We pack sealed food trays under contract at our customers' sites and build our own packing lines for them. People now lift the trays off one belt and into open cardboard cases on another. They can't keep pace, and their wrists suffer. We need an enclosed case packer with delta robots to stand between the tray sealer and the case sealer. We will build 20 a year.

Trays arrive in single file, long side along the belt. Cases arrive open, with their 255 mm side along the belt. Both arrive at fixed heights. Each case takes two layers of two trays. The hall is dry, with card dust in the air; machines are wiped, not hosed. Operators walk past both ends while it runs. A tray that isn't picked must not stop the line at once, and an emergency stop must not drop a tray.

Our works is a general fabrication, machining and electrical shop. Regional suppliers cover castings, mouldings, extrusions, forgings, printed parts, gears, springs, plating and circuit boards.

| Need | Target or limit |
|---|---|
| Output | 120 trays and 30 cases a minute |
| Tray | 200 × 140 × 65 mm, 0.5 kg |
| Heaviest product to be lifted | 2 kg |
| Case | 255 × 296 × 135 mm, 4 mm board |
| Belt tops above floor | trays 925 mm, cases 815 mm |
| Distance between belt centres | 420 mm |
| Floor space, doors shut | 6,000 × 2,200 mm |
| Height | 3,100 mm |
| Mass | 2,400 kg |
| Supply | 400 V three-phase, 16 A |
| Missed trays held before the line stops | at least 3 |
| Emergency stop | trays stay held |
| Change of tray-holding tool and lane width | by hand, no tools |
| Safety distances | ISO 13855, ISO 13857 |

**Design reasoning**

**What one second must hold**

At 120 trays a minute, a tray arrives every 0.5 s. The belts are 420 mm apart, so a move is about 500 mm with some travel along the belt. One robot would have 0.5 s for two moves, a pick and a release. If the last two take 0.15 s, each move has 0.175 s and needs 4 × 0.5 / 0.175² = 65 m/s². Two robots have a second each. With 0.35 s a move, that falls to 16 m/s². One robot lifting pairs would also halve the cycles, but the trays come singly and would have to be stopped and grouped. I choose two robots.

Trays and cases both lie square on their belts, long side of the tray along the case's 255 mm side, so the tool never has to turn. Three axes a robot are enough.

Accuracy comes from the case. It is 288 mm wide inside, and two trays set 2 mm apart take 282 mm, which leaves 3 mm at each side. The guides let a case stray 1 mm and a tray 0.8 mm each way, so the robot has 1.2 mm left at the walls. Between the two trays only 2 − 2 × 0.8 = 0.4 mm is left for both robots together.

**Belts that never stop**

Indexing the cases would jerk half-filled ones and waste robot time. Instead all belts run steadily and the robots follow them. Trays 270 mm apart need 0.54 m/s. Cases on a 385 mm pitch need 0.19 m/s. The case lane is split into three belts: a slow infeed, a faster loading belt that draws the cases apart, and an outfeed.

The robots stand 1,540 mm apart, exactly four case pitches, so both meet the cases in the same phase. Each fills one half of every case, two layers deep. The robots' middle plane lies between the lanes, with the pick line 265 mm behind it and the farthest set-down 226 mm in front. In a working circle 1,100 mm across, the left robot can follow a tray from x = 660 to about 1,390 mm, which takes 1.35 s.

The beds are folded 3 mm stainless sheet between milled aluminium end plates, with crowned 70 mm rollers. Thirteen 2 kg trays on the product belt, at a friction of 0.35, ask 13 × 2 × 9.8 × 0.35 × 0.037 m = 3.3 N m, against 20 N m from its gearmotor.

**Arms, rods and drives**

Each arm is 360 mm long and each rod 930 mm between ball centres. Product, platform, gripper and half the rods come to about 4.6 kg (an estimate). At 16 m/s² that is 74 N. Near the middle of the field, at the height of the pick, an arm turns about 1.7 rad/s for each m/s of the tool, so the hardest-worked arm gives 74 / (1.5 × 1.7) = 29 N m, plus its own inertia and a share of the weight. With the tray lifted 200 mm for the crossing, that ratio rises to about 2.4, so the peak speed of 2 × 0.5 / 0.35 = 2.9 m/s asks about 400°/s.

A 1 kW servo with a 40:1 planetary gearbox gives 120 N m, 230 N m at peak, and 3,000 / 40 = 75 rpm, or 450°/s. The speed leaves little to spare; the margin in torque is for the rim of the field, where leverage worsens. The gearbox's own taper roller bearings carry the arm.

The rods are 20 × 1.5 mm carbon tube. Aluminium tube of that size would add 0.08 kg to each. Their ends are acetal cups on hardened 20 mm balls, held by two springs at either end of each pair. Each spring is stretched 29.6 mm at 1.38 N/mm, so it pulls with 41 N. A blow across a rod parts the joint, which should spare the arm. The price is that someone must snap it back.

**Holding a tray, even in a stop**

Six 50 mm cups seal on about 45 mm. At 0.6 bar they hold 6 × 1,590 mm² × 0.06 N/mm² = 570 N. Two kilograms at 16 m/s² sideways is 32 N. The vacuum runs through the stem into a printed PA12 manifold, so one thumb screw frees the whole gripper and no hose has to be undone. At 40 manifolds a year a mould isn't worth making, and printing gives the galleries for free. In a stop the pump runs on, and non-return valves close if its vacuum falls.

**A frame that keeps the robots true**

A bolted aluminium frame would be lighter, but its joints can slip, and each robot would need shimming on site. I weld the frame from S235 tube, with 160 × 80 mm corner posts. Each robot's four pads are faced, tapped and reamed together after welding.

The robot hangs from a 20 mm aluminium base plate, located by two dowels and held by four M12 screws. Plate, drives and arms are built up on the bench and hoisted as one unit; rods and platform follow. The rafters are 80 × 80 × 5 mm; 100 N at mid-span bends one by 100 × 1,590³ / (48 × 210,000 × 1.34 × 10⁶) = 0.03 mm.

**Letting goods in and hands out**

Solid tunnels long enough to keep an arm out would lengthen both ends. Light curtains that pass only the outline of a tray or case need less: 2,000 mm/s × 0.16 s + 30 = 350 mm. The left curtains stand at x = 35, so gripper, platform and lower rod ends must stay right of 385. A safety monitor trips before any of them would come to rest left of 400. The elbows do swing past that line, but more than 700 mm above the openings. A clear plate fills the left gates up to the goods. Wider or much narrower goods need another plate, and screws would call for a tool, so three hand knobs hold it. What comes off by hand needs an interlock: each plate carries its own coded tag, which a sensor on the guard rail reads through the upper pane. The safety controller lets the robots run only with the plate that fits the goods chosen.

Six doors with 6 mm polycarbonate panes and coded locks close most of both long sides.

Missed trays slide down a 10° PTFE-coated chute to a stop outside the guard. A photocell under the fourth stops the product belt, with room for two more. The chute splits its window into two slots under 120 mm high, more than 850 mm from the right robot's limit.

**Making twenty a year**

Nothing here repays a die. Tube and profile are sawn and drilled in jigs. Sheet is laser cut and folded, so flanges and clinch nuts replace welded bosses. Panes are routed. Hubs, sockets and platforms are milled, and studs and rollers are turned. Motors, gearboxes, belts, valves, pump, locks and controls are bought.

**Cables and hoses**

The motors stay still, so their cables do too. They run from the cabinet up a riser and along a roof duct. Belt, screen and photocell cables lie in wire trays on the base. In work only the vacuum hoses flex, at the shoulder and in loops at elbow and platform.

**Assembly and service**

After the frame come the base fittings, lower panes and duct, then the conveyors, brought in from the ends. Next are the robots, cabinet, roof, column, upper panes and doors. Belts have hinge-pin laces, so they are changed with the conveyor standing. Take-up screws push out the idlers. Each robot can be lowered off its pads.

**Check against the brief**

- Output, 120 trays and 30 cases a minute: belt speeds met, with at least 0.35 m/s for cases and 140 rpm × π × 72 mm = 0.53 m/s for trays, to which the inverter adds 2%; robot cycle to be worked out with lift and lowering, then tested.
- Tray, 200 × 140 × 65 mm and 0.5 kg: met for size and grip; placing within 1.2 mm at the walls and 0.4 mm between trays to be tested. Gearbox play, 0.87 mrad / 1.7 rad/m = 0.5 mm, exceeds that 0.4 mm: unless the arms' weight takes it up, trays must be set 3 mm apart, which leaves 0.7 mm at the walls.
- Heaviest product, 2 kg: grip met; torque and the hold of the ball joints at the rim of the field to be tested.
- Case: met at nominal size; two layers and the floor stand 134 mm high in 135. Whether 1 mm covers the tolerances of board and lids must be asked of the buyer.
- Belt tops, 925 and 815 mm, centres 420 mm apart: met.
- Floor space: met, about 5,430 × 1,970 mm.
- Height: met, about 2,790 mm.
- Mass: 1,900 kg estimated; to be weighed.
- Supply: 9 kW / (√3 × 400 V) = 13 A before power factor, which must reach 0.81. The real load must be worked out, and line chokes added if it falls short; current to be tested.
- Missed trays: met, four; sliding on the 10° slope to be tested.
- Trays held in a stop: to be tested.
- Change by hand: met, by thumb screw for the gripper, star knobs for the guides and hand knobs for the gate plate. Each wider or much narrower size of goods needs its own plate and tag.
- Safety distances: met by calculation at the chute and at the right light curtain, which stands 840 mm from the right robot's limit; not shown at the left light curtains. Braking from 2.9 m/s at 20 m/s² leaves 0.015 s of the 0.16 s for curtain, controller and drives. If their response times add up to more, the robots must run slower; stopping time to be tested.
- Card dust and wiping: wiper rings shield the ball joints, filters the pump and cabinet; wear to be tested.

The trade-offs I accept are a left robot that loses part of its field to the curtain distance, and dependence on the zone monitor, because no single arm's limit can guard that line. Rods that part in a crash stay open: the monitor reads only shoulder angles, so a loose platform could swing past the line unseen. A sensor that stops the robot when a rod parts isn't in the model yet.

design.py (build123d, millimetres) builds the pieces and their assembly, and ends with product, the parts list, where each made piece names the folder of its shop programs. Its other words: bodies: what moves as one, the first standing still; joins: how the copies of a body hold; joints: a tree, each at 0 in the pose drawn; stops: copies that meet at the end of a range; loops: pins that close a linkage; couples: gears, screws, belts and cables; springs: their two ends; cables: drawn only; order: each copy with the way it comes from, and how far; show: about six seconds of the product at work; yearly: how many are made in a year; spec: the ratings, loads, sizes and flows of such a product; drives: what moves each axis; tools: tool points with their payload; tolerances: datums, sizes and fits that matter, by piece. Part 1 of 6:

FILE: design.py
"""Top-load case packer with two three-axis delta robots. X runs along the belts, Y to the rear, Z up."""
import math
from collections import namedtuple
from contextlib import contextmanager
from functools import cache

from build123d import *


# ---------------------------------------------------------------- sizes
# Frame. Tube sections are (width, height, wall, corner radius)
LENGTH, DEPTH, HEIGHT = 4000, 1750, 2340
BIG, MID, SMALL, STILE = 160, 80, 60, 40
BIG_WALL, MID_WALL, SMALL_WALL = 5, 4, 3
UNDERSIDE = 110
BASE_TOP = UNDERSIDE + BIG
LINTEL = HEIGHT - BIG
HAUNCH = 160  # legs of the portal's corner piece, on its centre line
LONG_BEAM_Y = (400, 1350)
MID_POST_X = (1510, 1850)
CABINET_POST_X = 2910
CROSS_X, CROSS_TOP = (112, MID_POST_X[0]), 700
HEADER_UNDERSIDE = 2050
TOP_KNEE, LOW_KNEE = 265, 295
END_RAFTER_X = 270
FOOT_AT, FOOT_PLATE_T = (80, 50), 20
SHEET, HEAVY_SHEET, PANE, TAB_T, LUG_T = 2, 3, 6, 6, 8

# Robots
ROBOT_X, ROBOT_Y, SHOULDER_Z = (910, 2450), DEPTH / 2, 2000
LIMBS = {"A": 150, "B": 270, "C": 30}
SHOULDER_R, UPPER_ARM, ELBOW_DROP, FOREARM, PLATFORM_R = 300, 360, 35, 930, 85
BALL_D, BALL_SPREAD, BAR_HALF, BAR_SIDE = 20, 64, 42, 22
SHOULDER_RANGE, RATIO = (-47, 99), 40  # of one arm; the controller keeps the three together inside a cylinder 1100 across, and the tool beyond x = 660; the zone monitor watches it
PLATFORM_AT = (233, -170, -830)  # from the robot's centre at shoulder height
ARM_TUBE_D, ROD_D, GLUE_GAP = 60, 20, 0.2
RAFTER_OFFSET = 340

# Conveyors
ROLLER_D, BELT_T, JOURNAL_D, STUB_D = 70, 2, 20, 18
CASE_Y, CASE_Z, CASE_BELT = 720, 778, 300
PRODUCT_Y, PRODUCT_Z, PRODUCT_BELT = 1140, 888, 230
Lane = namedtuple("Lane", "x0 x1 y z width")
INFEED = Lane(-555, -10, CASE_Y, CASE_Z, CASE_BELT)
LOADING = Lane(95, 3030, CASE_Y, CASE_Z, CASE_BELT)
OUTFEED = Lane(3125, 4770, CASE_Y, CASE_Z, CASE_BELT)
PRODUCT = Lane(-545, 2880, PRODUCT_Y, PRODUCT_Z, PRODUCT_BELT)
BED_MARGIN, SIDE_T, SIDE_HOLE_Z = 8, 15, 18
LEG, STAND_X, BEARER_X, BEARER_T = 50, (-202, 4560), (2655, 3175, 3615), 20
BEARER_TOP = BASE_TOP + BEARER_T
TRAY_Y, TRAY_BEARER_X = 1195, (400, 1620)
CASE_SIZE, CASE_PITCH, PACK_SIZE = (255, 296, 135), 385, (200, 140, 65)  # a case takes two layers of two packs

# Doors: (side, X of the post face that it hangs on, way it reaches along X, width over the stiles)
WIDE, MEDIUM, NARROW = 1190, 860, 535
DOORS = {
    "front left": ("front", BIG, 1, WIDE),
    "front middle": ("front", MID_POST_X[1] + MID / 2, 1, MEDIUM),
    "front right": ("front", LENGTH - BIG, -1, MEDIUM),
    "rear left": ("rear", BIG, 1, NARROW),
    "rear second": ("rear", MID_POST_X[0] - MID / 2, -1, NARROW),
    "rear middle": ("rear", MID_POST_X[1] + MID / 2, 1, MEDIUM),
}
HINGE_OUT, STILE_OUT = 25, 33  # post face to hinge axis, hinge axis to stile
HINGE_STILE_Z, SHUT_STILE_Z, DOOR_BAR_Z, PANE_Z = (196, 2035), (125, 2150), (445, 1840), (122, 2175)
LOCK_Y, LOCK_LENGTH = 65, 180

# End guards: the panes' outer face, and the plane of the light curtains' beams
GUARD_X, CURTAIN_SIZE = 15, (26, 30, 190)
CURTAIN_X = GUARD_X + PANE + 1 + CURTAIN_SIZE[0] / 2

# Roof, column, cabinet
ROOF_END, HOOD_SIZE, CHANNEL_LIP = 395, (758, 1500, 123), 76
ROOF_TOP = HEIGHT + SHEET
COLUMN_X, COLUMN_W, COLUMN_OUT, COLUMN_SEAM = sum(MID_POST_X) / 2, 408, 125, 1060
SCREEN_AT, SCREEN_SIZE, BUTTON_Z, STOP_Z = (1695, 1627), (330, 258), 1367, 1380
CABINET_X, CABINET_Y, CABINET_Z = (2955, 3795), (1320, DEPTH - STILE - 6), (BASE_TOP + MID, 1850)
DUCT_Y = 1625

# ---------------------------------------------------------------- features that many pieces share
X, Y, Z = Vector(1, 0, 0), Vector(0, 1, 0), Vector(0, 0, 1)
CUT = Mode.SUBTRACT
FROM_BASE = (Align.CENTER, Align.CENTER, Align.MIN)
PITCH = {3: 0.5, 4: 0.7, 5: 0.8, 6: 1, 8: 1.25, 10: 1.5, 12: 1.75, 14: 1.5, 16: 1.5, 20: 2.5, 22: 1.5}
CLEAR = {3: 3.4, 4: 4.5, 5: 5.5, 6: 6.6, 8: 9, 10: 11, 12: 13.5}
LOOSE = {5: 7, 6: 8}  # holes over welded or folded members, which stray by up to 1
PRESS_NUT = {5: (6.4, 8.7, 2), 6: (8.7, 11, 4)}  # hole, body, height
RIVET_NUT_HOLE, RIVET_NUT_HEAD, EARTH_D = 9, 0.5, 6
SKETCH_PLANE = {"X": (Plane.YZ, X), "Y": (Plane.XZ, Y), "Z": (Plane.XY, Z)}
SAW_PLANE = {"X": Plane.YZ, "Y": Plane.ZX, "Z": Plane.XY}
Holes = namedtuple("Holes", "kind d points along depth blind fine", defaults=(False, 0))  # kind: drill, tap or ream; fine: a fine pitch
Bar = namedtuple("Bar", "section axis lo hi holes start end", defaults=((), (0, 0), (0, 0)))  # start, end: (mitre, bevel)
Plate = namedtuple("Plate", "points t holes windows", defaults=((), ()))


def sin(degrees):
    return math.sin(math.radians(degrees))


def cos(degrees):
    return math.cos(math.radians(degrees))


def tan(degrees):
    return math.tan(math.radians(degrees))


def ring(diameter, count, first=0):
    """Points on a pitch circle."""
    return [(diameter / 2 * cos(first + 360 * k / count), diameter / 2 * sin(first + 360 * k / count)) for k in range(count)]


def corners(a, b):
    return [(-a, -b), (a, -b), (a, b), (-a, b)]


def outline(points):
    """A flat face through (u, v) or (u, v, corner radius)."""
    flat = [p[:2] for p in points]
    if sum(a[0] * b[1] - a[1] * b[0] for a, b in zip(flat, flat[1:] + flat[:1])) < 0:
        flat.reverse()
    with BuildSketch() as face:
        Polygon(*flat, align=None)
        for u, v, radius in (p for p in points if len(p) == 3):
            fillet(face.vertices().sort_by_distance((u, v, 0))[0], radius)
    return face.sketch


def oblong(u0, u1, v0, v1, radius=0):
    return outline([(u, v, radius) if radius else (u, v) for u, v in ((u0, v0), (u1, v0), (u1, v1), (u0, v1))])


def folded(points, t, radius=None):
    """Section of a folded sheet: the points run along one face, and the metal lies to their left."""
    radius, line = radius or t, [Vector(*p) for p in points]
    left = [Z.cross(b - a).normalized() for a, b in zip(line, line[1:])]
    near, far = [points[0]], [tuple(line[0] + left[0] * t)[:2]]
    for p, a, b in zip(line[1:], left, left[1:]):
        outside, q = a.cross(b).Z > 0, p + (a + b) * (t / (1 + a.dot(b)))
        near.append((p.X, p.Y, radius + t * outside))
        far.append((q.X, q.Y, radius + t * (not outside)))
    return outline([*near, points[-1], tuple(line[-1] + left[-1] * t)[:2], *far[::-1]])


def prism(face, axis, lo, hi, mode=Mode.ADD):
    """Extrudes a face along an axis. It is drawn in (y, z) for X, (x, z) for Y and (x, y) for Z."""
    plane, way = SKETCH_PLANE[axis]
    extrude(Pos(way * lo) * (plane * face), amount=hi - lo, dir=way, mode=mode)


def block(x0, x1, y0, y1, z0, z1, mode=Mode.ADD):
    with Locations(((x0 + x1) / 2, (y0 + y1) / 2, (z0 + z1) / 2)):
        Box(abs(x1 - x0), abs(y1 - y0), abs(z1 - z0), mode=mode)


def boss(d, starts, along, length, mode=Mode.ADD):
    """Cylinders from one start point, or from a list of them."""
    with Locations(*[Plane(p, z_dir=along).location for p in (starts if isinstance(starts, list) else [starts])]):
        Cylinder(d / 2, length, align=FROM_BASE, mode=mode)


def turned(profile, axis="Z", mode=Mode.ADD):
    """Revolves (radius, position along the axis) points."""
    plane, about = {"Z": (Plane.XZ, Axis.Z), "Y": (Plane.XY, Axis.Y)}[axis]
    revolve(plane * outline(profile), about, mode=mode)


def bore(*groups):
    """Sinks holes. A blind thread has its core hole three pitches deeper."""
    for h in groups:
        boss(h.d, list(h.points), h.along, h.depth, CUT)
        if h.kind == "tap" and h.blind:
            boss(round(h.d - PITCH[h.d], 1), list(h.points), h.along, h.depth + 3 * PITCH[h.d], CUT)


def hexagon(across_flats):
    return outline(ring(across_flats / cos(30), 6))


def sawn(bar):
    """A length of tube, flat bar or profile, with its mitres and holes."""
    plane = SAW_PLANE[bar.axis]
    with BuildPart() as piece:
        with BuildSketch(plane.offset(bar.lo - BIG)):
            if callable(bar.section):
                add(bar.section())
            else:
                w, h, wall, radius = bar.section
                add(oblong(-w / 2, w / 2, -h / 2, h / 2, radius))
                if wall:
                    RectangleRounded(w - 2 * wall, h - 2 * wall, radius - wall, mode=CUT)
        extrude(amount=bar.hi - bar.lo + 2 * BIG)
        for where, (mitre, bevel), keep in ((bar.lo, bar.start, Keep.TOP), (bar.hi, bar.end, Keep.BOTTOM)):
            split(bisect_by=Plane(plane.z_dir * where, z_dir=plane.z_dir - plane.x_dir * tan(mitre) - plane.y_dir * tan(bevel)), keep=keep)
        bore(*bar.holes)
    return piece.part


def cut_flat(plate):
    """A flat piece that lies on z = 0, with its holes."""
    with BuildPart() as piece:
        prism(outline(plate.points), "Z", 0, plate.t)
        for window in plate.windows:
            prism(outline(window), "Z", 0, plate.t, CUT)
        bore(*plate.holes)
    return piece.part


def through(kind, d, points, t):
    """Holes down through a flat piece."""
    return Holes(kind, d, [(u, v, t) for u, v in points], -Z, t)


def for_nuts(d, points, t):
    """Holes for self-clinching nuts under a flat piece."""
    return through("drill", PRESS_NUT[d][0], points, t)


def threads(*groups):
    """The tapped holes of a piece, as the parts list states them."""
    return [{"male": False, "d": h.d, "pitch": h.fine or PITCH[h.d], "from": list(p), "to": list(Vector(p) + h.along * h.depth)}
            for h in groups if h.kind == "tap" for p in h.points]


def stud(d, start, end, fine=0):
    return [{"male": True, "d": d, "pitch": fine or PITCH[d], "from": list(start), "to": list(end)}]


# ---------------------------------------------------------------- standard parts
@cache
def make_cap_screw(d, length):
    head, key = {3: (5.5, 2.5), 4: (7, 3), 5: (8.5, 4), 6: (10, 5), 8: (13, 6), 10: (16, 8), 12: (18, 10)}[d]
    with BuildPart() as screw:
        turned([(0, -length), (d / 2, -length), (d / 2, 0), (head / 2, 0), (head / 2, d), (0, d)])
        prism(hexagon(key), "Z", d / 2, d, CUT)
    return screw.part


@cache
def make_button_screw(d, length):
    head, high, key = {5: (9.5, 2.75, 3), 6: (10.5, 3.3, 4)}[d]
    with BuildPart() as screw:
        turned([(0, -length), (d / 2, -length), (d / 2, 0), (head / 2, 0), (head / 2, 0.3 * high), (0.6 * key, high), (0, high)])
        prism(hexagon(key), "Z", 0.4 * high, high, CUT)
    return screw.part


@cache
def make_nut(d, across_flats, high):
    with BuildPart() as nut:
        prism(hexagon(across_flats), "Z", 0, high)
        boss(d, (0, 0, 0), Z, high, CUT)
    return nut.part


@cache
def make_hex_screw(length):
    """ISO 4017 M6"""
    with BuildPart() as screw:
        prism(hexagon(10), "Z", 0, 4)
        boss(6, (0, 0, 0), -Z, length)
    return screw.part


@cache
def make_flange_screw(length):
    """DIN 6921 M6"""
    with BuildPart() as screw:
        turned([(0, -length), (3, -length), (3, 0), (7.1, 0), (7.1, 1.1), (5, 2), (0, 2)])
        prism(hexagon(10), "Z", 1, 6.6)
    return screw.part


SHOULDER_SCREW = {10: (8, 13, 16, 7, 5)}  # ISO 7379: thread, its length, head, its height, key


@cache
def make_shoulder_screw(d, length):
    """Its shoulder seats on z = 0."""
    thread, reach, head, high, key = SHOULDER_SCREW[d]
    with BuildPart() as screw:
        turned([(0, -reach), (thread / 2, -reach), (thread / 2, 0), (d / 2, 0), (d / 2, length), (head / 2, length), (head / 2, length + high), (0, length + high)])
        prism(hexagon(key), "Z", length + high / 2, length + high, CUT)
    return screw.part


@cache
def make_locking_nut():
    """ISO 7040 M6"""
    with BuildPart() as nut:
        add(make_nut(6, 10, 5.2))
        turned([(3, 5.2), (4.7, 5.2), (4, 7), (3, 7)])
    return nut.part


@cache
def make_press_nut(d):
    """Its shoulder bears on the back of the sheet, at z = 0."""
    hole, body, high = PRESS_NUT[d]
    with BuildPart() as nut:
        turned([(d / 2, -0.9), (hole / 2, -0.9), (hole / 2, 0), (body / 2, 0), (body / 2, high), (d / 2, high)])
    return nut.part


RIVET_NUT_THREAD = Holes("tap", 6, [(0, 0, -3.5)], -Z, 6.5)


@cache
def make_rivet_nut():
    """M6, on the face z = 0 of a tube. The bulge that setting raises behind the wall is left out"""
    r = RIVET_NUT_HOLE / 2 + 0.025
    with BuildPart() as nut:
        turned([(3.6, RIVET_NUT_HEAD), (5, RIVET_NUT_HEAD), (5, 0), (r, 0), (r, -9.5), (4, -10), (3, -10), (3, -3.5), (3.6, -3.5)])
    return nut.part


LUG_END, LUG_SHEET = (20, 0, 3), 1


@cache
def make_ring_lug():
    with BuildPart() as lug:
        with BuildSketch():
            Circle(6)
            add(oblong(0, 12, -2.5, 2.5))
            Circle(3.2, mode=CUT)
        extrude(amount=LUG_SHEET)
        boss(5.6, LUG_END, -X, 11)
    return lug.part


@cache
def make_earth_stud():
    with BuildPart() as pin:
        Cylinder(EARTH_D / 2, 15, align=FROM_BASE)
    return pin.part


@cache
def make_dowel(d, length):
    with BuildPart() as dowel:
        Cylinder(d / 2, length, align=FROM_BASE)
        chamfer(dowel.edges().filter_by(GeomType.CIRCLE), d / 10)
    return dowel.part


@cache
def make_sleeve(inside, outside, length):
    """Washers, bearing rings, plain tubes and coil springs."""
    with BuildPart() as sleeve:
        with BuildSketch():
            Circle(outside / 2)
            Circle(inside / 2, mode=CUT)
        extrude(amount=length)
    return sleeve.part


# ---------------------------------------------------------------- frame
UPRIGHT_160, LYING_160, SQUARE_160 = (BIG, MID, BIG_WALL, 8), (MID, BIG, BIG_WALL, 8), (BIG, BIG, BIG_WALL, 8)
POST_R, BEARER_WALL = 8, 6
SQUARE_80, HEAVY_80 = (MID, MID, MID_WALL, POST_R), (MID, MID, BIG_WALL, POST_R)
SQUARE_60, SQUARE_40 = (SMALL, SMALL, SMALL_WALL, 5), (STILE, STILE, SMALL_WALL, 5)
SPAN = (MID, DEPTH - MID)
MITRE = 22.5
HAUNCH_X, HAUNCH_Z = BIG / 2 + HAUNCH, HEIGHT - BIG / 2 - HAUNCH
CHAMFER = HAUNCH_X - BIG / 2 * tan(MITRE)
STOP_SCREWS = [(-24, -24), (24, 24)]
LIGHT_X, LIGHT_Z, RELEASE_X, RELEASE_Z = -35, (1318, 2040), 30, 1310
POST_PORT, BOX_PORT, POST_CABLE_Z = 25, 12, 330
# The roof's sheets meet on the rafters. Purlins bear their outer edges and the open sheets, on which a fitter may stand
RAFTER_X = [x + s * RAFTER_OFFSET for x in ROBOT_X for s in (-1, 1)]
ROOF_SEAMS, SEAM_SCREW, END_SCREW, PURLIN_PITCH = (ROOF_END, *RAFTER_X, LENGTH - ROOF_END), 20, 60, 250
ROOF_BAYS = list(zip(ROOF_SEAMS, ROOF_SEAMS[1:]))
PURLIN_X = [ROOF_END + SEAM_SCREW, *((sum(ROBOT_X) + s * PURLIN_PITCH) / 2 for s in (-1, 1)), *(ROOF_SEAMS[-1] - SEAM_SCREW - PURLIN_PITCH * k for k in range(3))]
ROOF_SCREW_X, ROOF_SCREW_Y = [x for a, b in ROOF_BAYS for x in (a + END_SCREW, b - END_SCREW)], (610, DEPTH - 610)
ROOF_SCREWS = [(x, y) for x in ROOF_SCREW_X for y in (MID / 2, DEPTH - MID / 2)]
ROOF_SCREWS += [(x, y) for x in (*PURLIN_X, *(x + s * SEAM_SCREW for x in RAFTER_X for s in (-1, 1))) for y in ROOF_SCREW_Y]
FASCIA_SCREW_Y = (250, DEPTH / 2, DEPTH - 250)
FASCIA_SCREW_Z = 2090


def vent(point, along, wall):
    """Lets the air out of a tube that is welded shut at both ends"""
    return Holes("drill", 4, [point], along, wall)


def lock_x(door):
    """Middle of the lock over a door's closing stile."""
    _, post, way, width = DOORS[door]
    return post + way * (HINGE_OUT + STILE_OUT + width - LOCK_LENGTH / 2)


def corner_post(inner):
    """Built for the left end; inner is the way along Y to the machine's middle."""
    face, inward = inner * MID / 2, Y * -inner
    holes = [Holes("tap", 4, [(-BIG / 2, y, STOP_Z + z) for y, z in STOP_SCREWS], X, BIG_WALL),
             Holes("drill", BOX_PORT, [(-BIG / 2, 0, STOP_Z)], X, BIG_WALL),
             Holes("drill", POST_PORT, [(-20, face, POST_CABLE_Z)], inward, BIG_WALL)]  # cable way
    if inner < 0:
        fixings = [(LIGHT_X, face, z) for z in (LIGHT_Z[0] + 12, LIGHT_Z[1] - 12)] + [(RELEASE_X + x, face, RELEASE_Z + z) for x, z in STOP_SCREWS]
        holes += [Holes("tap", 4, fixings, inward, BIG_WALL), Holes("drill", BOX_PORT, [(RELEASE_X, face, RELEASE_Z), (LIGHT_X, face, LIGHT_Z[0] + 40)], inward, BIG_WALL)]
    return Bar(UPRIGHT_160, "Z", UNDERSIDE, HAUNCH_Z, holes, end=(-MITRE, 0))


def top_beam(side):
    lock_y = (LOCK_Y - MID / 2) * (1 if side == "front" else -1)
    locks = [(lock_x(name) + dx, lock_y, -BIG / 2) for name, door in DOORS.items() if door[0] == side for dx in (-60, 60)]
    roof = [(x, 0, BIG / 2) for x in ROOF_SCREW_X]
    return Bar(LYING_160, "X", HAUNCH_X, LENGTH - HAUNCH_X, [Holes("tap", 5, locks, Z, BIG_WALL), Holes("tap", 5, roof, -Z, BIG_WALL)], (0, -MITRE), (0, MITRE))


SENSOR_HUB_Y, SENSOR_HUB_SIZE, SENSOR_HUB_SCREW_Y = 750, (54, 250, 60), (-115, 115)
SENSOR_PORTS = [(x, y) for x in (-13, 13) for y in (-75, -25, 25, 75)]


def base_tie(length, *holes):
    return Bar(UPRIGHT_160, "Y", 0, length, [vent((0, length / 2, -BIG / 2), Z, BIG_WALL), *holes])


PLAIN_POST, SIGNAL_POST = corner_post(1), corner_post(-1)
FRONT_TOP_BEAM, REAR_TOP_BEAM = top_beam("front"), top_beam("rear")
CORNER_PIECE = Bar(UPRIGHT_160, "Z", 0, HAUNCH / cos(45), (), (MITRE, 0), (-MITRE, 0))
END_BEAM = Bar(SQUARE_160, "Y", *SPAN, [vent((0, DEPTH / 2, -BIG / 2), Z, BIG_WALL)])
HEADER = Bar(LYING_160, "Y", *SPAN, [Holes("tap", 5, [(-BIG / 2, y, 0) for y in FASCIA_SCREW_Y], X, BIG_WALL), vent((0, DEPTH / 2, MID / 2), -Z, BIG_WALL)])
FRONT_LONG_BEAM = Bar(LYING_160, "X", BIG, LENGTH - BIG, [vent((LENGTH / 2, 0, -BIG / 2), Z, BIG_WALL)])
BEARER_SCREW_X = (-25, 25)
REAR_LONG_BEAM = Bar(LYING_160, "X", BIG, LENGTH - BIG, [Holes("tap", 5, [(x + dx, 0, BIG / 2) for x in BEARER_X for dx in BEARER_SCREW_X], -Z, BIG_WALL),
                                                         vent((LENGTH / 2, 0, -BIG / 2), Z, BIG_WALL)])
BASE_STUB = base_tie(LONG_BEAM_Y[0] - 1.5 * MID)
BASE_TIE = base_tie(LONG_BEAM_Y[1] - LONG_BEAM_Y[0] - MID, Holes("tap", 5, [(0, SENSOR_HUB_Y + y - LONG_BEAM_Y[0] - MID / 2, BIG / 2) for y in SENSOR_HUB_SCREW_Y], -Z, BIG_WALL))
SILL = Bar(LYING_160, "X", CABINET_POST_X + MID / 2, LENGTH - BIG, [vent((sum(CABINET_X) / 2, 0, -BIG / 2), Z, BIG_WALL)])
CABINET_BOLT_Y = (CABINET_Y[0] + 100, CABINET_Y[1] - 60)
CABINET_BEARER = Bar((MID, MID, BEARER_WALL, 9), "Y", LONG_BEAM_Y[1] - MID / 2, CABINET_Y[1], [Holes("tap", 6, [(0, y, MID / 2) for y in CABINET_BOLT_Y], -Z, BEARER_WALL)])
MID_POST = Bar(SQUARE_80, "Z", UNDERSIDE, LINTEL)
CROSS_BEAM = Bar(SQUARE_80, "Y", *SPAN, [vent((0, DEPTH / 2, -MID / 2), Z, MID_WALL)])
RAFTER = Bar(HEAVY_80, "Y", *SPAN, [Holes("tap", 5, [(0, DUCT_Y, -MID / 2)], Z, BIG_WALL), vent((0, DEPTH / 2, -MID / 2), Z, BIG_WALL),
                                    Holes("tap", 5, [(s * SEAM_SCREW, y, MID / 2) for s in (-1, 1) for y in ROOF_SCREW_Y], -Z, BIG_WALL)])
PURLIN = Bar(SQUARE_40, "Y", *SPAN, [Holes("tap", 5, [(0, y, STILE / 2) for y in ROOF_SCREW_Y], -Z, SMALL_WALL)])
END_RAFTER = Bar(HEAVY_80, "Y", *SPAN, [Holes("tap", 5, [(0, y, MID / 2) for y in FASCIA_SCREW_Y], -Z, BIG_WALL), vent((0, DEPTH / 2, -MID / 2), Z, BIG_WALL)])
TOP_BRACE = Bar(SQUARE_80, "Z", 0, TOP_KNEE / cos(45), [vent((-MID / 2, 0, TOP_KNEE * cos(45)), X, MID_WALL)], (-45, 0), (45, 0))
LOW_BRACE = Bar(SQUARE_60, "Z", 0, LOW_KNEE / cos(45), [vent((-SMALL / 2, 0, LOW_KNEE * cos(45)), X, SMALL_WALL)], (-45, 0), (45, 0))
CROSS_TRAY_SCREW_Y = (450, 950, 1310)
TRAY_BEARER = Bar((BEARER_T, 40, 0, 0), "Y", LONG_BEAM_Y[0] - 20, LONG_BEAM_Y[1] + 20,
                  [Holes("tap", 6, [(0, y, BEARER_T / 2) for y in (TRAY_Y, *CROSS_TRAY_SCREW_Y)], -Z, BEARER_T)])
FOOT_PLATE = Plate([(0, 0, 8), (BIG, 0, 8), (BIG, BIG, 8), (0, BIG, 8)], FOOT_PLATE_T, [through("tap", 20, [FOOT_AT], FOOT_PLATE_T)])
POST_CAP = Plate([(u, v, 8) for u, v in corners(MID / 2, MID / 2)], HEAVY_SHEET, [through("drill", 6, [(0, 0)], HEAVY_SHEET)])
PAD_SIZE, PAD_T, PAD_DOWEL_Y = (50, 70), 23, 23  # a robot's four pads are faced, tapped and reamed together after welding
PAD_THREAD, PAD_DOWEL = Holes("tap", 12, [(0, 0, 0)], Z, 15.5, True), Holes("ream", 8, [(0, PAD_DOWEL_Y, 0)], Z, 13, True)
TAB_HOLE, HINGE_LUG_T = 25, 12
TAB = Plate([(-18, 0), (18, 0), (18, 42, 14), (-18, 42, 14)], TAB_T, [through("tap", 6, [(0, TAB_HOLE)], TAB_T)])
HINGE_LUG = Plate([(-HINGE_OUT, -12), (17, -12, 10), (17, 17, 16), (-HINGE_OUT, 17)], HINGE_LUG_T, [through("tap", 8, [(0, 0)], HINGE_LUG_T)])
BIN_LOW, BIN_POST_X = 610, 3880
BIN_POST = Bar(SQUARE_40, "Z", BASE_TOP, BIN_LOW - HEAVY_SHEET, [vent((-STILE / 2, 0, BASE_TOP + 30), X, SMALL_WALL)])  # it bears the catch bin's shelf


def stay(axis_z):
    """An upright plate on a cross beam, drawn about the roller's axis."""
    low = CROSS_TOP - axis_z
    return Plate([(-25, low), (25, low), (25, 30, 8), (-25, 30, 8)], LUG_T, [through("drill", LOOSE[6], [(0, -SIDE_HOLE_Z), (0, SIDE_HOLE_Z)], LUG_T)])


CASE_STAY, PRODUCT_STAY = stay(CASE_Z), stay(PRODUCT_Z)
LONG_STAY_X, TIE_Z = 330, CROSS_TOP + 16
LONG_STAY = Plate([(CROSS_X[0] - 25 - LONG_STAY_X, CROSS_TOP - CASE_Z), (25, CROSS_TOP - CASE_Z, 8), (25, 30, 8), (-25, 30, 8), (-25, -48, 8),
                   (CROSS_X[0] - 25 - LONG_STAY_X, -48)], LUG_T, CASE_STAY.holes)
INFEED_TIE = Plate([(-20, -16, 6), (CROSS_X[0] + 25 - STAND_X[0], -16), (CROSS_X[0] + 25 - STAND_X[0], 16), (-20, 16, 6)], LUG_T, [through("tap", 6, [(0, 0)], LUG_T)])


@cache
def make_plain_post():
    return sawn(PLAIN_POST)


@cache
def make_signal_post():
    return sawn(SIGNAL_POST)


@cache
def make_corner_piece():
    return sawn(CORNER_PIECE)


@cache
def make_front_top_beam():
    return sawn(FRONT_TOP_BEAM)


@cache
def make_rear_top_beam():
    return sawn(REAR_TOP_BEAM)


@cache
def make_end_beam():
    return sawn(END_BEAM)


@cache
def make_header():
    return sawn(HEADER)


@cache
def make_front_long_beam():
    return sawn(FRONT_LONG_BEAM)


@cache
def make_rear_long_beam():
    return sawn(REAR_LONG_BEAM)


@cache
def make_base_stub():
    return sawn(BASE_STUB)


@cache
def make_base_tie():
    return sawn(BASE_TIE)


@cache
def make_sill():
    return sawn(SILL)


@cache
def make_cabinet_bearer():
    return sawn(CABINET_BEARER)


@cache
def make_mid_post():
    return sawn(MID_POST)


@cache
def make_cross_beam():
    return sawn(CROSS_BEAM)


@cache
def make_rafter():
    return sawn(RAFTER)


@cache
def make_purlin():
    return sawn(PURLIN)


@cache
def make_end_rafter():
    return sawn(END_RAFTER)


@cache
def make_top_brace():
    return sawn(TOP_BRACE)


@cache
def make_low_brace():
    return sawn(LOW_BRACE)


@cache
def make_tray_bearer():
    return sawn(TRAY_BEARER)


@cache
def make_bin_post():
    return sawn(BIN_POST)


@cache
def make_foot_plate():
    return cut_flat(FOOT_PLATE)


@cache
def make_post_cap():
    return cut_flat(POST_CAP)


@cache
def make_robot_pad(dowelled):
    w, length = PAD_SIZE
    with BuildPart() as pad:
        block(-w / 2, w / 2, -length / 2, length / 2, 0, PAD_T)
        bore(PAD_THREAD, *[PAD_DOWEL] * dowelled)
    return pad.part


@cache
def make_tab():
    return cut_flat(TAB)


@cache
def make_hinge_lug():
    return cut_flat(HINGE_LUG)


@cache
def make_case_stay():
    return cut_flat(CASE_STAY)


@cache
def make_product_stay():
    return cut_flat(PRODUCT_STAY)


@cache
def make_long_stay():
    return cut_flat(LONG_STAY)


@cache
def make_infeed_tie():
    return cut_flat(INFEED_TIE)


@cache
def make_foot_pad(d):
    with BuildPart() as pad:
        turned([(0, 0), (d / 2, 0), (d / 2, 0.15 * d, d / 40), (0.24 * d, 0.22 * d), (0.16 * d, 0.36 * d), (0, 0.36 * d)])
    return pad.part


@cache
def make_foot_stud(d, pad_d, top):
    with BuildPart() as spindle:
        boss(1.2 * d, (0, 0, 0.36 * pad_d), Z, 8)
        boss(d, (0, 0, 0.36 * pad_d), Z, top - 0.36 * pad_d)
    return spindle.part


# ---------------------------------------------------------------- robot
# A limb is drawn with its shoulder axis along Y, the arm along +X and the drive on the +Y side.
BASE_T, HANGER_T, HANGER_Y, HANGER_HALF = 20, 20, 50, 74
HANGER_TOP = HEIGHT - MID - PAD_T - BASE_T - SHOULDER_Z
GEARBOX_Y = HANGER_Y + HANGER_T
GEARBOX_PILOT, GEARBOX_BOLTS = 90, ring(109, 8, 22.5)
FLANGE_Y, FLANGE_PILOT, FLANGE_BOLTS = 40, 31.5, ring(50, 8)  # ISO 9409-1-50-7-M6, with the dowel in the eighth place
MOTOR_Y, MOTOR_END, MOTOR_SIDE, MOTOR_SHAFT, MOTOR_BOLTS = 200, 450, 80, 19, ring(90, 4, 45)
PLUG_Y, PLUG_Z = (350, 410), 58
CLAMP_AT = (15, 178)  # the input hub's clamp screw
SLEEVE_D, HUB_R, HUB_NECK, HUB_END, HUB_FACE, HUB_RECESS_D, HUB_FLOOR = 67, 42, 44, 85, -42, 66, 28
ARM_LAP = 40
ELBOW_START, ELBOW_END = -42, 15
BUFFER_D, BUFFER_CORE, BUFFER_LENGTH, BUFFER_R = 36, 22, 60, 79  # a sleeve on a steel post; the drive's peak torque bends the post by 160 N/mm2
BUFFER_COLLAR, BUFFER_FLATS, BUFFER_STUD = 7, 32, 19
BUFFER_TURN = 3 + math.degrees(math.asin((SLEEVE_D + BUFFER_D) / 2 / BUFFER_R))
BUFFERS = [(BUFFER_R * cos(a), -BUFFER_R * sin(a)) for a in (SHOULDER_RANGE[0] - BUFFER_TURN, SHOULDER_RANGE[1] + BUFFER_TURN)]
MASTER_D = 10
MASTER_AT = (62, -(SLEEVE_D + MASTER_D) / 2)  # the arm lies level on a gauge pin in this hole while its encoder is zeroed
HANGER_SCREW_X, HANGER_DOWEL_X = (-58, 0, 58), (-29, 29)
PAD_AT = [(-RAFTER_OFFSET, -330), (RAFTER_OFFSET, -330), (-RAFTER_OFFSET, 20), (RAFTER_OFFSET, 140)]
DOWELLED_PADS, WASHER_M12 = PAD_AT[1:3], (13, 24, 2.5)
STUD_REACH, STUD_THREAD, COLLAR_D, COLLAR_T, COLLAR_FLATS, NECK_D = BALL_SPREAD - BAR_HALF, 15, 14, 5, 12, 8
# The cup ends 1 short of the ball's equator. Two springs of 41 N then keep it on, without friction, up to 600 N along a rod that leans 36 degrees;
# 2 kg at 31 m/s2 puts 420 N in a rod at the rim of the field. A blow across a rod still parts the joint
LINER_D, LINER_Y, EYE_R, EYE_Y = 24, (-12, -1), 15, -14
LIP_D, LIP_Y = 28, 3
SOCKET_D, SOCKET_NECK, SOCKET_END, SOCKET_LAP = 24, 36, 72, 22
SPRING_Z, SPRING_OFFSET, SPRING_D, SPRING_WIRE, PIN_D, PIN_LENGTH = 43, 18, 9.5, 1.4, 5, 49  # springs
PIN_Y = 7  # each pin lies towards the other rod, so that the springs turn a rod back when it rolls
HOOK_BUSH_D, HOOK_BUSH_SPAN, HOOK_GROOVE = 9, (12.2, 22), (1.6, 6.6)  # the groove's width and root
CLIP_AT, CLIP_T, CLIP_GROOVE = HOOK_BUSH_SPAN[1] + 0.1, 0.6, 3.2  # DIN 6799
SPRING_FITTED, SPRING_FREE = 2 * (BALL_SPREAD - PIN_Y) + HOOK_GROOVE[1], 91  # inside the hooks, which bear on the far side of each groove
SPRING_HOOK = 12.5  # an open hook's inside length, so that its bush slips in from the side
TOOL_PILOT, TOOL_BOLTS, TOOL_DOWEL = 20, ring(31.5, 4, 45), (15.75, 0)  # ISO 9409-1-31.5-4-M5
STEM_D, STEM_LENGTH, COUPLING_D, COUPLING_DEPTH, THUMB_Z, FLUTE_D, FLUTES = 60, 70, 30, 30, 13, 22, ring(72, 4, 45)
MANIFOLD_SIZE, CUP_BOSS, CUP_D, CUP_HEIGHT = (220, 130, 14), (20, 6), 50, 26
CUP_AT = [(x, y) for x in (-62, 0, 62) for y in (-35, 35)]
GRIP_DROP = MANIFOLD_SIZE[2] + CUP_BOSS[1] + CUP_HEIGHT  # from the stem to the pack's lid
KEY_PIN_X, KEY_PIN_OUT, THUMB_SEAT, THUMB_LENGTH = -22.5, 6, (14, 1.5), 20  # a pin lets the gripper in one way only
SEAL_R, SEAL_SPACE = 9.5, 2.4  # a face seal 16 x 3, squeezed by a fifth


def on_limbs(points, z):
    """Points (out from the shoulder, along its axis) of all three limbs, about the robot's centre."""
    return [((SHOULDER_R + u) * cos(a) - v * sin(a), (SHOULDER_R + u) * sin(a) + v * cos(a), z) for a in LIMBS.values() for u, v in points]


HANGER_MID = HANGER_Y + HANGER_T / 2
BASE_OUTLINE = [(-380, -400, 20), (380, -400, 20), (380, 185, 20), (311, 300, 20), (-282, 300, 20), (-380, 130, 20)]
BASE_WINDOW_D = 300
CLEAT_HIGH, CLEAT_SCREW_X, CLEAT_PITCH = 24, (-18.5, 18.5), 14
AISLE_X, CROSSING_Y = (-83, -43), -163  # where the motor cables run under the base plate
PLATE_CLEATS = [(AISLE_X[0], 275, 0), (AISLE_X[1], 245, 0), (250, CROSSING_Y, 90)]  # x, y, turn
BASE_HOLES = [Holes("drill", CLEAR[10], on_limbs([(x, HANGER_MID) for x in HANGER_SCREW_X], BASE_T), -Z, BASE_T),
              Holes("ream", 8, on_limbs([(x, HANGER_MID) for x in HANGER_DOWEL_X], BASE_T), -Z, BASE_T),
              through("drill", CLEAR[12], PAD_AT, BASE_T), through("ream", 8, [(x, y + PAD_DOWEL_Y) for x, y in DOWELLED_PADS], BASE_T),
              through("tap", 10, ring(380, 3, 90), BASE_T),  # for the eye bolts by which a hoist lifts the robot between the rafters
              through("tap", 5, [(x + u * cos(a), y + u * sin(a)) for x, y, a in PLATE_CLEATS for u in CLEAT_SCREW_X], BASE_T)]


@cache
def make_cable_cleat():
    """For two cables along Y; it stands on z = 0. Its two halves and their rubber liner are drawn as one"""
    with BuildPart() as cleat:
        block(-24, 24, -7, 7, 0, CLEAT_HIGH)
        boss(11.2, [(s * CLEAT_PITCH / 2, -7, CLEAT_HIGH / 2) for s in (-1, 1)], Y, 14, CUT)
        boss(CLEAR[5], [(x, 0, 0) for x in CLEAT_SCREW_X], Z, CLEAT_HIGH, CUT)
    return cleat.part


@cache
def make_base_plate():
    with BuildPart() as plate:
        prism(outline(BASE_OUTLINE), "Z", 0, BASE_T)
        boss(BASE_WINDOW_D, (0, 0, 0), Z, BASE_T, CUT)
        bore(*BASE_HOLES)
    return plate.part


HANGER_HEEL = 84  # it bears the lower stop
HANGER_OUTLINE = [(-HANGER_HALF, HANGER_TOP), (-HANGER_HALF, 0, 40), (-HANGER_HEEL, -30, 40), (-HANGER_HEEL, -76, 24), (42, -76, 10), (HANGER_HALF, -44, 10), (HANGER_HALF, HANGER_TOP)]
HANGER_FACE_HOLES = [Holes("tap", 5, [(x, GEARBOX_Y, z) for x, z in GEARBOX_BOLTS], -Y, HANGER_T),
                     Holes("ream", MASTER_D, [(MASTER_AT[0], GEARBOX_Y, MASTER_AT[1])], -Y, HANGER_T)]
HANGER_STOP_HOLES = Holes("tap", 16, [(x, GEARBOX_Y, z) for x, z in BUFFERS], -Y, HANGER_T, fine=PITCH[16])
HANGER_TOP_HOLES = [Holes("tap", 10, [(x, HANGER_MID, HANGER_TOP) for x in HANGER_SCREW_X], -Z, 20, True),
                    Holes("ream", 8, [(x, HANGER_MID, HANGER_TOP) for x in HANGER_DOWEL_X], -Z, 14, True)]


@cache
def make_hanger():
    with BuildPart() as hanger:
        prism(outline(HANGER_OUTLINE), "Y", HANGER_Y, GEARBOX_Y)
        turned([(0, HANGER_Y), (GEARBOX_PILOT / 2, HANGER_Y), (GEARBOX_PILOT / 2, GEARBOX_Y - 1), (GEARBOX_PILOT / 2 + 1, GEARBOX_Y), (0, GEARBOX_Y)], "Y", CUT)
        bore(*HANGER_FACE_HOLES, HANGER_STOP_HOLES, *HANGER_TOP_HOLES)
    return hanger.part


STOP_R, STOP_TOP = BUFFER_CORE / 2 - 0.05, BUFFER_COLLAR + BUFFER_LENGTH
STOP_STUD = [(7, -BUFFER_STUD), (8, 1 - BUFFER_STUD), (8, -3), (6.9, -3), (6.9, 0), (BUFFER_D / 2, 0)]
STOP_SHANK = [(STOP_R - 1, STOP_TOP), (STOP_R, STOP_TOP - 1), (STOP_R, BUFFER_COLLAR), (BUFFER_D / 2, BUFFER_COLLAR)]


@cache
def make_stop_post():
    """Its collar seats on z = 0."""
    with BuildPart() as post:
        turned([(0, -BUFFER_STUD), *STOP_STUD, *STOP_SHANK[::-1], (0, STOP_TOP)])
        for s in (-1, 1):  # spanner flats
            block(s * BUFFER_FLATS / 2, s * BUFFER_D, -BUFFER_D, BUFFER_D, 0, BUFFER_COLLAR, CUT)
    return post.part


GEARBOX_FIXING = Holes("drill", CLEAR[5], [(x, GEARBOX_Y + 7, z) for x, z in GEARBOX_BOLTS], -Y, 7)
GEARBOX_THREADS = [Holes("tap", 6, [(x, MOTOR_Y, z) for x, z in MOTOR_BOLTS], -Y, 14), Holes("tap", 14, [(*CLAMP_AT, 42.5)], -Z, 32)]
OUTPUT_THREADS = Holes("tap", 6, [(x, FLANGE_Y, z) for x, z in FLANGE_BOLTS[1:]], Y, 11)
CLAMP_THREAD = Holes("tap", 6, [(*CLAMP_AT, -1)], -Z, 20)
MOTOR_FIXING = Holes("drill", CLEAR[6], [(x, MOTOR_Y + 10, z) for x, z in MOTOR_BOLTS], -Y, 10)


@cache
def make_gearbox_housing():
    with BuildPart() as housing:
        boss(GEARBOX_PILOT - 0.03, (0, HANGER_MID, 0), Y, 100)
        boss(118, (0, GEARBOX_Y, 0), Y, 7)
        prism(oblong(-42.5, 42.5, -42.5, 42.5, 8), "Y", MOTOR_Y - 40, MOTOR_Y)
        turned([(0, HANGER_MID), (31.6, HANGER_MID), (31.6, 110.2), (7, 110.2), (7, 150), (25, 150), (25, MOTOR_Y - 4), (35, MOTOR_Y - 4), (35, MOTOR_Y), (0, MOTOR_Y)], "Y", CUT)
        bore(GEARBOX_FIXING, *GEARBOX_THREADS)
    return housing.part


@cache
def make_gearbox_output():
    with BuildPart() as output:
        boss(63, (0, FLANGE_Y, 0), Y, 70)
        boss(FLANGE_PILOT, (0, FLANGE_Y, 0), Y, 6, CUT)
        boss(14, (0, FLANGE_Y + 45, 0), Y, 25, CUT)
        boss(6, (FLANGE_BOLTS[0][0], FLANGE_Y, 0), Y, 7, CUT)
        bore(OUTPUT_THREADS)
    return output.part


@cache
def make_gearbox_input():
    with BuildPart() as hub:
        turned([(0, 85.2), (6.9, 85.2), (6.9, 150.2), (22, 150.2), (22, 192), (MOTOR_SHAFT / 2, 192), (MOTOR_SHAFT / 2, MOTOR_Y - 41), (0, MOTOR_Y - 41)], "Y")
        block(0, 22, 162, 192, -1, 1, CUT)
        boss(11, (*CLAMP_AT, 6), Z, 20, CUT)
        boss(CLEAR[6], (*CLAMP_AT, 0), Z, 6, CUT)
        bore(CLAMP_THREAD)
    return hub.part


@cache
def make_access_plug():
    with BuildPart() as plug:
        turned([(0, -8), (7, -8), (7, 0), (9.5, 0), (9.5, 3), (0, 3)])
        prism(hexagon(6), "Z", -2, 3, CUT)
    return plug.part


@cache
def make_servo_case():
    half = MOTOR_SIDE / 2
    with BuildPart() as case:
        prism(oblong(-half, half, -half, half, 4), "Y", MOTOR_Y, MOTOR_END - 35)
        boss(17, list(MOTOR_FIXING.points), Y, MOTOR_END - MOTOR_Y, CUT)
        boss(69.97, (0, MOTOR_Y - 3, 0), Y, 3)
        prism(outline(ring(76, 8, 22.5)), "Y", MOTOR_END - 35, MOTOR_END)  # brake and encoder cover
        block(-22, 22, 320, MOTOR_END - 20, 30, half + 8)
        for y, d in zip(PLUG_Y, (26, 22)):  # angled power and encoder sockets
            boss(d, (0, y - 20, PLUG_Z), Y, 42)
        turned([(0, MOTOR_Y - 3), (9.6, MOTOR_Y - 3), (9.6, 229.8), (20.5, 229.8), (20.5, 350.2), (9.6, 350.2), (9.6, 421), (0, 421)], "Y", CUT)
        bore(MOTOR_FIXING)
    return case.part


@cache
def make_servo_rotor():
    with BuildPart() as rotor:
        boss(MOTOR_SHAFT, (0, MOTOR_Y - 40, 0), Y, 260)
        boss(40, (0, 230, 0), Y, 120)
    return rotor.part


def hub_profile(reach):
    with BuildSketch() as profile:
        Circle(HUB_R)
        add(oblong(0, reach, -35, 35))
        fillet(profile.vertices().filter_by(lambda v: 1 < v.X < HUB_R - 1), 12)
    return profile.sketch


HUB_HOLES = [Holes("drill", CLEAR[6], [(x, FLANGE_Y, z) for x, z in FLANGE_BOLTS[1:]], -Y, FLANGE_Y - HUB_FLOOR),
             Holes("ream", 6, [(FLANGE_BOLTS[0][0], FLANGE_Y, 0)], -Y, FLANGE_Y - HUB_FLOOR)]
HUB_VENT = Holes("drill", 5, [(HUB_END - ARM_LAP, 0, 0)], -X, HUB_END - ARM_LAP - HUB_RECESS_D / 2 + 1)  # lets the air out while the tube is bonded
SPIGOT_D, SPIGOT_HIGH, LEAD_IN = FLANGE_PILOT - 0.04, 4, 0.8


def tube_seat(mouth, way, d, lap):
    """A bonding seat with its lead-in, sunk from the point mouth."""
    boss(d + GLUE_GAP, mouth, way, lap, CUT)
    with Locations(Plane(mouth, z_dir=way).location):
        Cone((d + GLUE_GAP) / 2 + 0.5, (d + GLUE_GAP) / 2, 0.5, align=FROM_BASE, mode=CUT)


@cache
def make_arm_hub():
    with BuildPart() as hub:
        prism(hub_profile(HUB_NECK), "Y", HUB_FACE, FLANGE_Y)
        boss(SLEEVE_D, (HUB_NECK, 0, 0), X, HUB_END - HUB_NECK)
        top = FLANGE_Y + SPIGOT_HIGH
        turned([(0, FLANGE_Y), (SPIGOT_D / 2, FLANGE_Y), (SPIGOT_D / 2, top - LEAD_IN), (SPIGOT_D / 2 - LEAD_IN, top), (0, top)], "Y")
        boss(HUB_RECESS_D, (0, HUB_FACE, 0), Y, HUB_FLOOR - HUB_FACE, CUT)
        tube_seat((HUB_END, 0, 0), -X, ARM_TUBE_D, ARM_LAP)
        bore(*HUB_HOLES, HUB_VENT)
    return hub.part


def elbow_profile():
    with BuildSketch() as profile:
        Circle(SLEEVE_D / 2)
        add(oblong(-BAR_HALF, BAR_HALF, -ELBOW_DROP - BAR_SIDE / 2, -ELBOW_DROP + BAR_SIDE / 2))
        fillet(profile.vertices().filter_by(lambda v: abs(v.X) < BAR_HALF - 1 and v.Y < -1), 6.5)
    return profile.sketch


ELBOW_HOLES = [Holes("tap", 8, [(0, s * BAR_HALF, -ELBOW_DROP)], Y * -s, STUD_THREAD + 2, True) for s in (-1, 1)]


@cache
def make_elbow_head():
    with BuildPart() as head:
        boss(SLEEVE_D, (ELBOW_START, 0, 0), X, ELBOW_END - ELBOW_START)
        chamfer(head.edges().sort_by(Axis.X)[-1], 2)
        prism(elbow_profile(), "X", -BAR_SIDE / 2, BAR_SIDE / 2)
        tube_seat((ELBOW_START, 0, 0), X, ARM_TUBE_D, ARM_LAP)
        bore(*ELBOW_HOLES)
    return head.part


BALL_R, BALL_FLAT, NECK_FILLET, RELIEF, RELIEF_R = BALL_D / 2 - 0.03, 9.5, 2, 2.5, 0.75
STUD_SHANK = [(3, -STUD_THREAD), (4, 1 - STUD_THREAD), (4, -RELIEF), (3.1, -RELIEF, RELIEF_R), (3.1, 0, RELIEF_R), (COLLAR_D / 2, 0), (COLLAR_D / 2, COLLAR_T)]


def ball_stud_profile(ball_r):
    with BuildSketch() as profile:
        with Locations((0, STUD_REACH)):
            Circle(ball_r)
        add(oblong(0, BALL_D, 0, STUD_REACH + BALL_FLAT), mode=Mode.INTERSECT)
        add(outline([(0, -STUD_THREAD), *STUD_SHANK, (NECK_D / 2, COLLAR_T + 3), (NECK_D / 2, STUD_REACH), (0, STUD_REACH)]))
        fillet(profile.vertices().filter_by(lambda v: abs(v.X - NECK_D / 2) < 0.01 and v.Y > COLLAR_T), NECK_FILLET)
    return profile.sketch


@cache
def make_ball_stud():
    with BuildPart() as ball_stud:
        revolve(Plane.XZ * ball_stud_profile(BALL_R), Axis.Z)
        for s in (-1, 1):  # spanner flats
            block(s * COLLAR_FLATS / 2, s * COLLAR_D, -COLLAR_D, COLLAR_D, 0, COLLAR_T + 3, CUT)
    return ball_stud.part


def socket_profile(reach):
    """The eye, and a neck that widens to the sleeve."""
    waist = 6
    wide = waist + (SOCKET_D / 2 - waist) * reach / SOCKET_NECK
    with BuildSketch() as profile:
        Circle(EYE_R)
        add(outline([(-waist, 0), (waist, 0), (wide, reach), (-wide, reach)]))
        fillet(profile.vertices().filter_by(lambda v: 1 < v.Y < EYE_R), 6.5)
    return profile.sketch

SOCKET_HOLES = [Holes("drill", 5, [(0, LINER_Y[0], 0)], -Y, LINER_Y[0] - EYE_Y),  # the liner is pushed out through this
                Holes("drill", PIN_D + 0.1, [(-SOCKET_D / 2, PIN_Y, SPRING_Z)], X, SOCKET_D),
                Holes("drill", 2.5, [(0, 1, SOCKET_END - SOCKET_LAP)], -Z, SOCKET_END - SOCKET_LAP - SOCKET_NECK)]  # lets the air out while the rod is bonded


@cache
def make_rod_socket():
    """The ball's centre is the origin, the rod runs along Z and the cup opens to +Y."""
    with BuildPart() as socket:
        prism(socket_profile(SOCKET_NECK), "Y", EYE_Y, LINER_Y[1])
        boss(SOCKET_D, (0, 0, SOCKET_NECK), Z, SOCKET_END - SOCKET_NECK)
        tube_seat((0, LINER_Y[1], 0), -Y, LINER_D - GLUE_GAP, LINER_Y[1] - LINER_Y[0])
        tube_seat((0, 0, SOCKET_END), -Z, ROD_D, SOCKET_LAP)
        bore(*SOCKET_HOLES)
    return socket.part


LINER_R, RING_R = LINER_D / 2 - 0.02, LINER_D / 2 + 0.045  # only a ring behind the cup is pressed, so the cup keeps its size
LINER_OUTSIDE = [(RING_R - 0.6, LINER_Y[0]), (RING_R, LINER_Y[0] + 0.6), (RING_R, LINER_Y[0] + 5), (LINER_R, LINER_Y[0] + 6)]


@cache
def make_socket_liner():
    with BuildPart() as liner:
        turned([(0, LINER_Y[0]), *LINER_OUTSIDE, (LINER_R, LINER_Y[1]), (0, LINER_Y[1])])
        with BuildSketch(Plane.XZ):
            with BuildLine():
                Polyline((0, -BALL_D / 2), (0, BALL_D), (BALL_D / 2, BALL_D), (BALL_D / 2, 0))
                RadiusArc((BALL_D / 2, 0), (0, -BALL_D / 2), BALL_D / 2)
            make_face()
        revolve(axis=Axis.Z, mode=CUT)
    return liner.part


@cache
def make_socket_lip():
    """A soft wiper ring in front of the cup. It keeps card dust out, holds a rod on its ball until the springs are hooked, and folds aside in a crash."""
    heel, tip = BALL_D / 2 + 0.6, BALL_D / 2 - 0.4
    with BuildPart() as lip:
        turned([(heel, LINER_Y[1]), (LIP_D / 2, LINER_Y[1]), (LIP_D / 2, 0), (tip + 0.8, LIP_Y), (tip, LIP_Y), (heel, 0)])
    return lip.part


PIN_GROOVE = (CLIP_AT, CLIP_AT + CLIP_T + 0.05)


def groove(root, start, end):
    """Turns a square groove down to that diameter."""
    turned([(root / 2, start), (2 * root, start), (2 * root, end), (root / 2, end)], mode=CUT)


@cache
def make_spring_pin():
    with BuildPart() as pin:
        Cylinder(PIN_D / 2, PIN_LENGTH)
        chamfer(pin.edges().filter_by(GeomType.CIRCLE), 0.4)
        for s in (-1, 1):
            groove(CLIP_GROOVE, *(s * z for z in PIN_GROOVE))
    return pin.part


HOOK_BUSH_BORE, HOOK_SEAT = PIN_D + 0.1, [SPRING_OFFSET + s * HOOK_GROOVE[0] / 2 for s in (-1, 1)]


@cache
def make_hook_bush():
    """It turns on the spring pin as the rods lean, so that the hook in its groove doesn't rub."""
    with BuildPart() as bush:
        with BuildSketch(Plane.XY.offset(HOOK_BUSH_SPAN[0])):
            Circle(HOOK_BUSH_D / 2)
            Circle(HOOK_BUSH_BORE / 2, mode=CUT)
        extrude(amount=HOOK_BUSH_SPAN[1] - HOOK_BUSH_SPAN[0])
        groove(HOOK_GROOVE[1], *HOOK_SEAT)
    return bush.part


@cache
def make_clip():
    with BuildPart() as clip:
        with BuildSketch():
            Circle(3.5)
            Circle(CLIP_GROOVE / 2, mode=CUT)
            add(oblong(0, 4, -1.35, 1.35), mode=CUT)
        extrude(amount=CLIP_T)
    return clip.part


def platform_profile():
    inner, outer, spoke = PLATFORM_R - BAR_SIDE / 2, PLATFORM_R + BAR_SIDE / 2, 16
    tee = [(inner, -spoke, 7), (inner, -BAR_HALF), (outer, -BAR_HALF), (outer, BAR_HALF), (inner, BAR_HALF), (inner, spoke, 7), (spoke / tan(60), spoke, 70)]
    return outline([(u * cos(a) - v * sin(a), u * sin(a) + v * cos(a), *r) for a in sorted(LIMBS.values()) for u, v, *r in tee])


PLATFORM_T, PILOT_DEPTH = 20, 5
PLATFORM_TOP = PLATFORM_T / 2
PLATFORM_HOLES = [Holes("drill", CLEAR[5], [(x, y, -PLATFORM_TOP) for x, y in TOOL_BOLTS], Z, PLATFORM_T),
                  Holes("ream", 5, [(*TOOL_DOWEL, -PLATFORM_TOP)], Z, PLATFORM_T),
                  Holes("drill", 18, [(r * cos(a), r * sin(a), -PLATFORM_TOP) for a in LIMBS.values() for r in (44, 68)], Z, PLATFORM_T),
                  Holes("tap", 10, [(0, 0, PILOT_DEPTH - PLATFORM_TOP)], Z, PLATFORM_T - PILOT_DEPTH, fine=1)]
PLATFORM_STUD_HOLES = [Holes("tap", 8, [(PLATFORM_R * cos(a) - s * BAR_HALF * sin(a), PLATFORM_R * sin(a) + s * BAR_HALF * cos(a), 0)],
                             Vector(s * sin(a), -s * cos(a), 0), STUD_THREAD + 2, True) for a in LIMBS.values() for s in (-1, 1)]


@cache
def make_platform():
    with BuildPart() as platform:
        prism(platform_profile(), "Z", -PLATFORM_TOP, PLATFORM_TOP)
        tube_seat((0, 0, -PLATFORM_TOP), Z, TOOL_PILOT - GLUE_GAP, PILOT_DEPTH)
        bore(*PLATFORM_HOLES, *PLATFORM_STUD_HOLES)
    return platform.part


STEM_PILOT_R, STEM_BORE = TOOL_PILOT / 2 - 0.02, 10
RING_SPACE, COLLAR_R, STEM_TOP = 1.6, 7.5, PILOT_DEPTH - 0.3  # an O-ring 15 x 2 on the pilot, squeezed by a fifth
STEM_PILOT = [(COLLAR_R - 0.3, STEM_TOP), (COLLAR_R, STEM_TOP - 0.3), (COLLAR_R, PILOT_DEPTH - RING_SPACE), (STEM_PILOT_R - 0.5, PILOT_DEPTH - RING_SPACE),
              (STEM_PILOT_R, PILOT_DEPTH - RING_SPACE - 0.5), (STEM_PILOT_R, 0)]
STEM_HOLES = [Holes("tap", 5, [(x, y, 0) for x, y in TOOL_BOLTS], -Z, 11, True), Holes("ream", 5, [(*TOOL_DOWEL, 0)], -Z, 8, True)]
THUMB_Y = STEM_D / 2 - THUMB_SEAT[1]
THUMB_HOLE = Holes("tap", 6, [(0, THUMB_Y, THUMB_Z - STEM_LENGTH)], -Y, THUMB_Y - COUPLING_D / 2 + 0.5)
KEY_PIN_HOLE = Holes("ream", 5, [(KEY_PIN_X, 0, -STEM_LENGTH)], Z, 16 - KEY_PIN_OUT + 1, True)


@cache
def make_stem():
    seat = COUPLING_DEPTH - STEM_LENGTH
    with BuildPart() as stem:
        turned([(STEM_BORE / 2, STEM_TOP), *STEM_PILOT, (STEM_D / 2, 0), (STEM_D / 2, -STEM_LENGTH),
                (COUPLING_D / 2 + 1, -STEM_LENGTH), (COUPLING_D / 2, 2 - STEM_LENGTH), (COUPLING_D / 2, seat), (STEM_BORE / 2, seat)])
        boss(FLUTE_D, [(x, y, 0) for x, y in FLUTES], -Z, STEM_LENGTH, CUT)
        boss(THUMB_SEAT[0], list(THUMB_HOLE.points), Y, STEM_D, CUT)
        bore(*STEM_HOLES, THUMB_HOLE, KEY_PIN_HOLE)
    return stem.part


CUP_SEATS, INSERT_D, INSERT_LENGTH = [(x, y, -MANIFOLD_SIZE[2] - CUP_BOSS[1]) for x, y in CUP_AT], 9, 10
SPIGOT_R, LOCK_BUSH, LOCK_BUSH_Y = COUPLING_D / 2 - 0.15, (6.2, 10, 6), 7.9  # the bush's bore, outside and length
LOCK_BUSH_Z = THUMB_Z + 3 - LOCK_BUSH[0] / 2  # the thumb screw rides in on its cone, draws the seal tight and carries the gripper as a cross pin
END_BOX_X, END_BOX_HIGH, LIP_HALF, LIP_BELOW = 80, 22, 55, 10
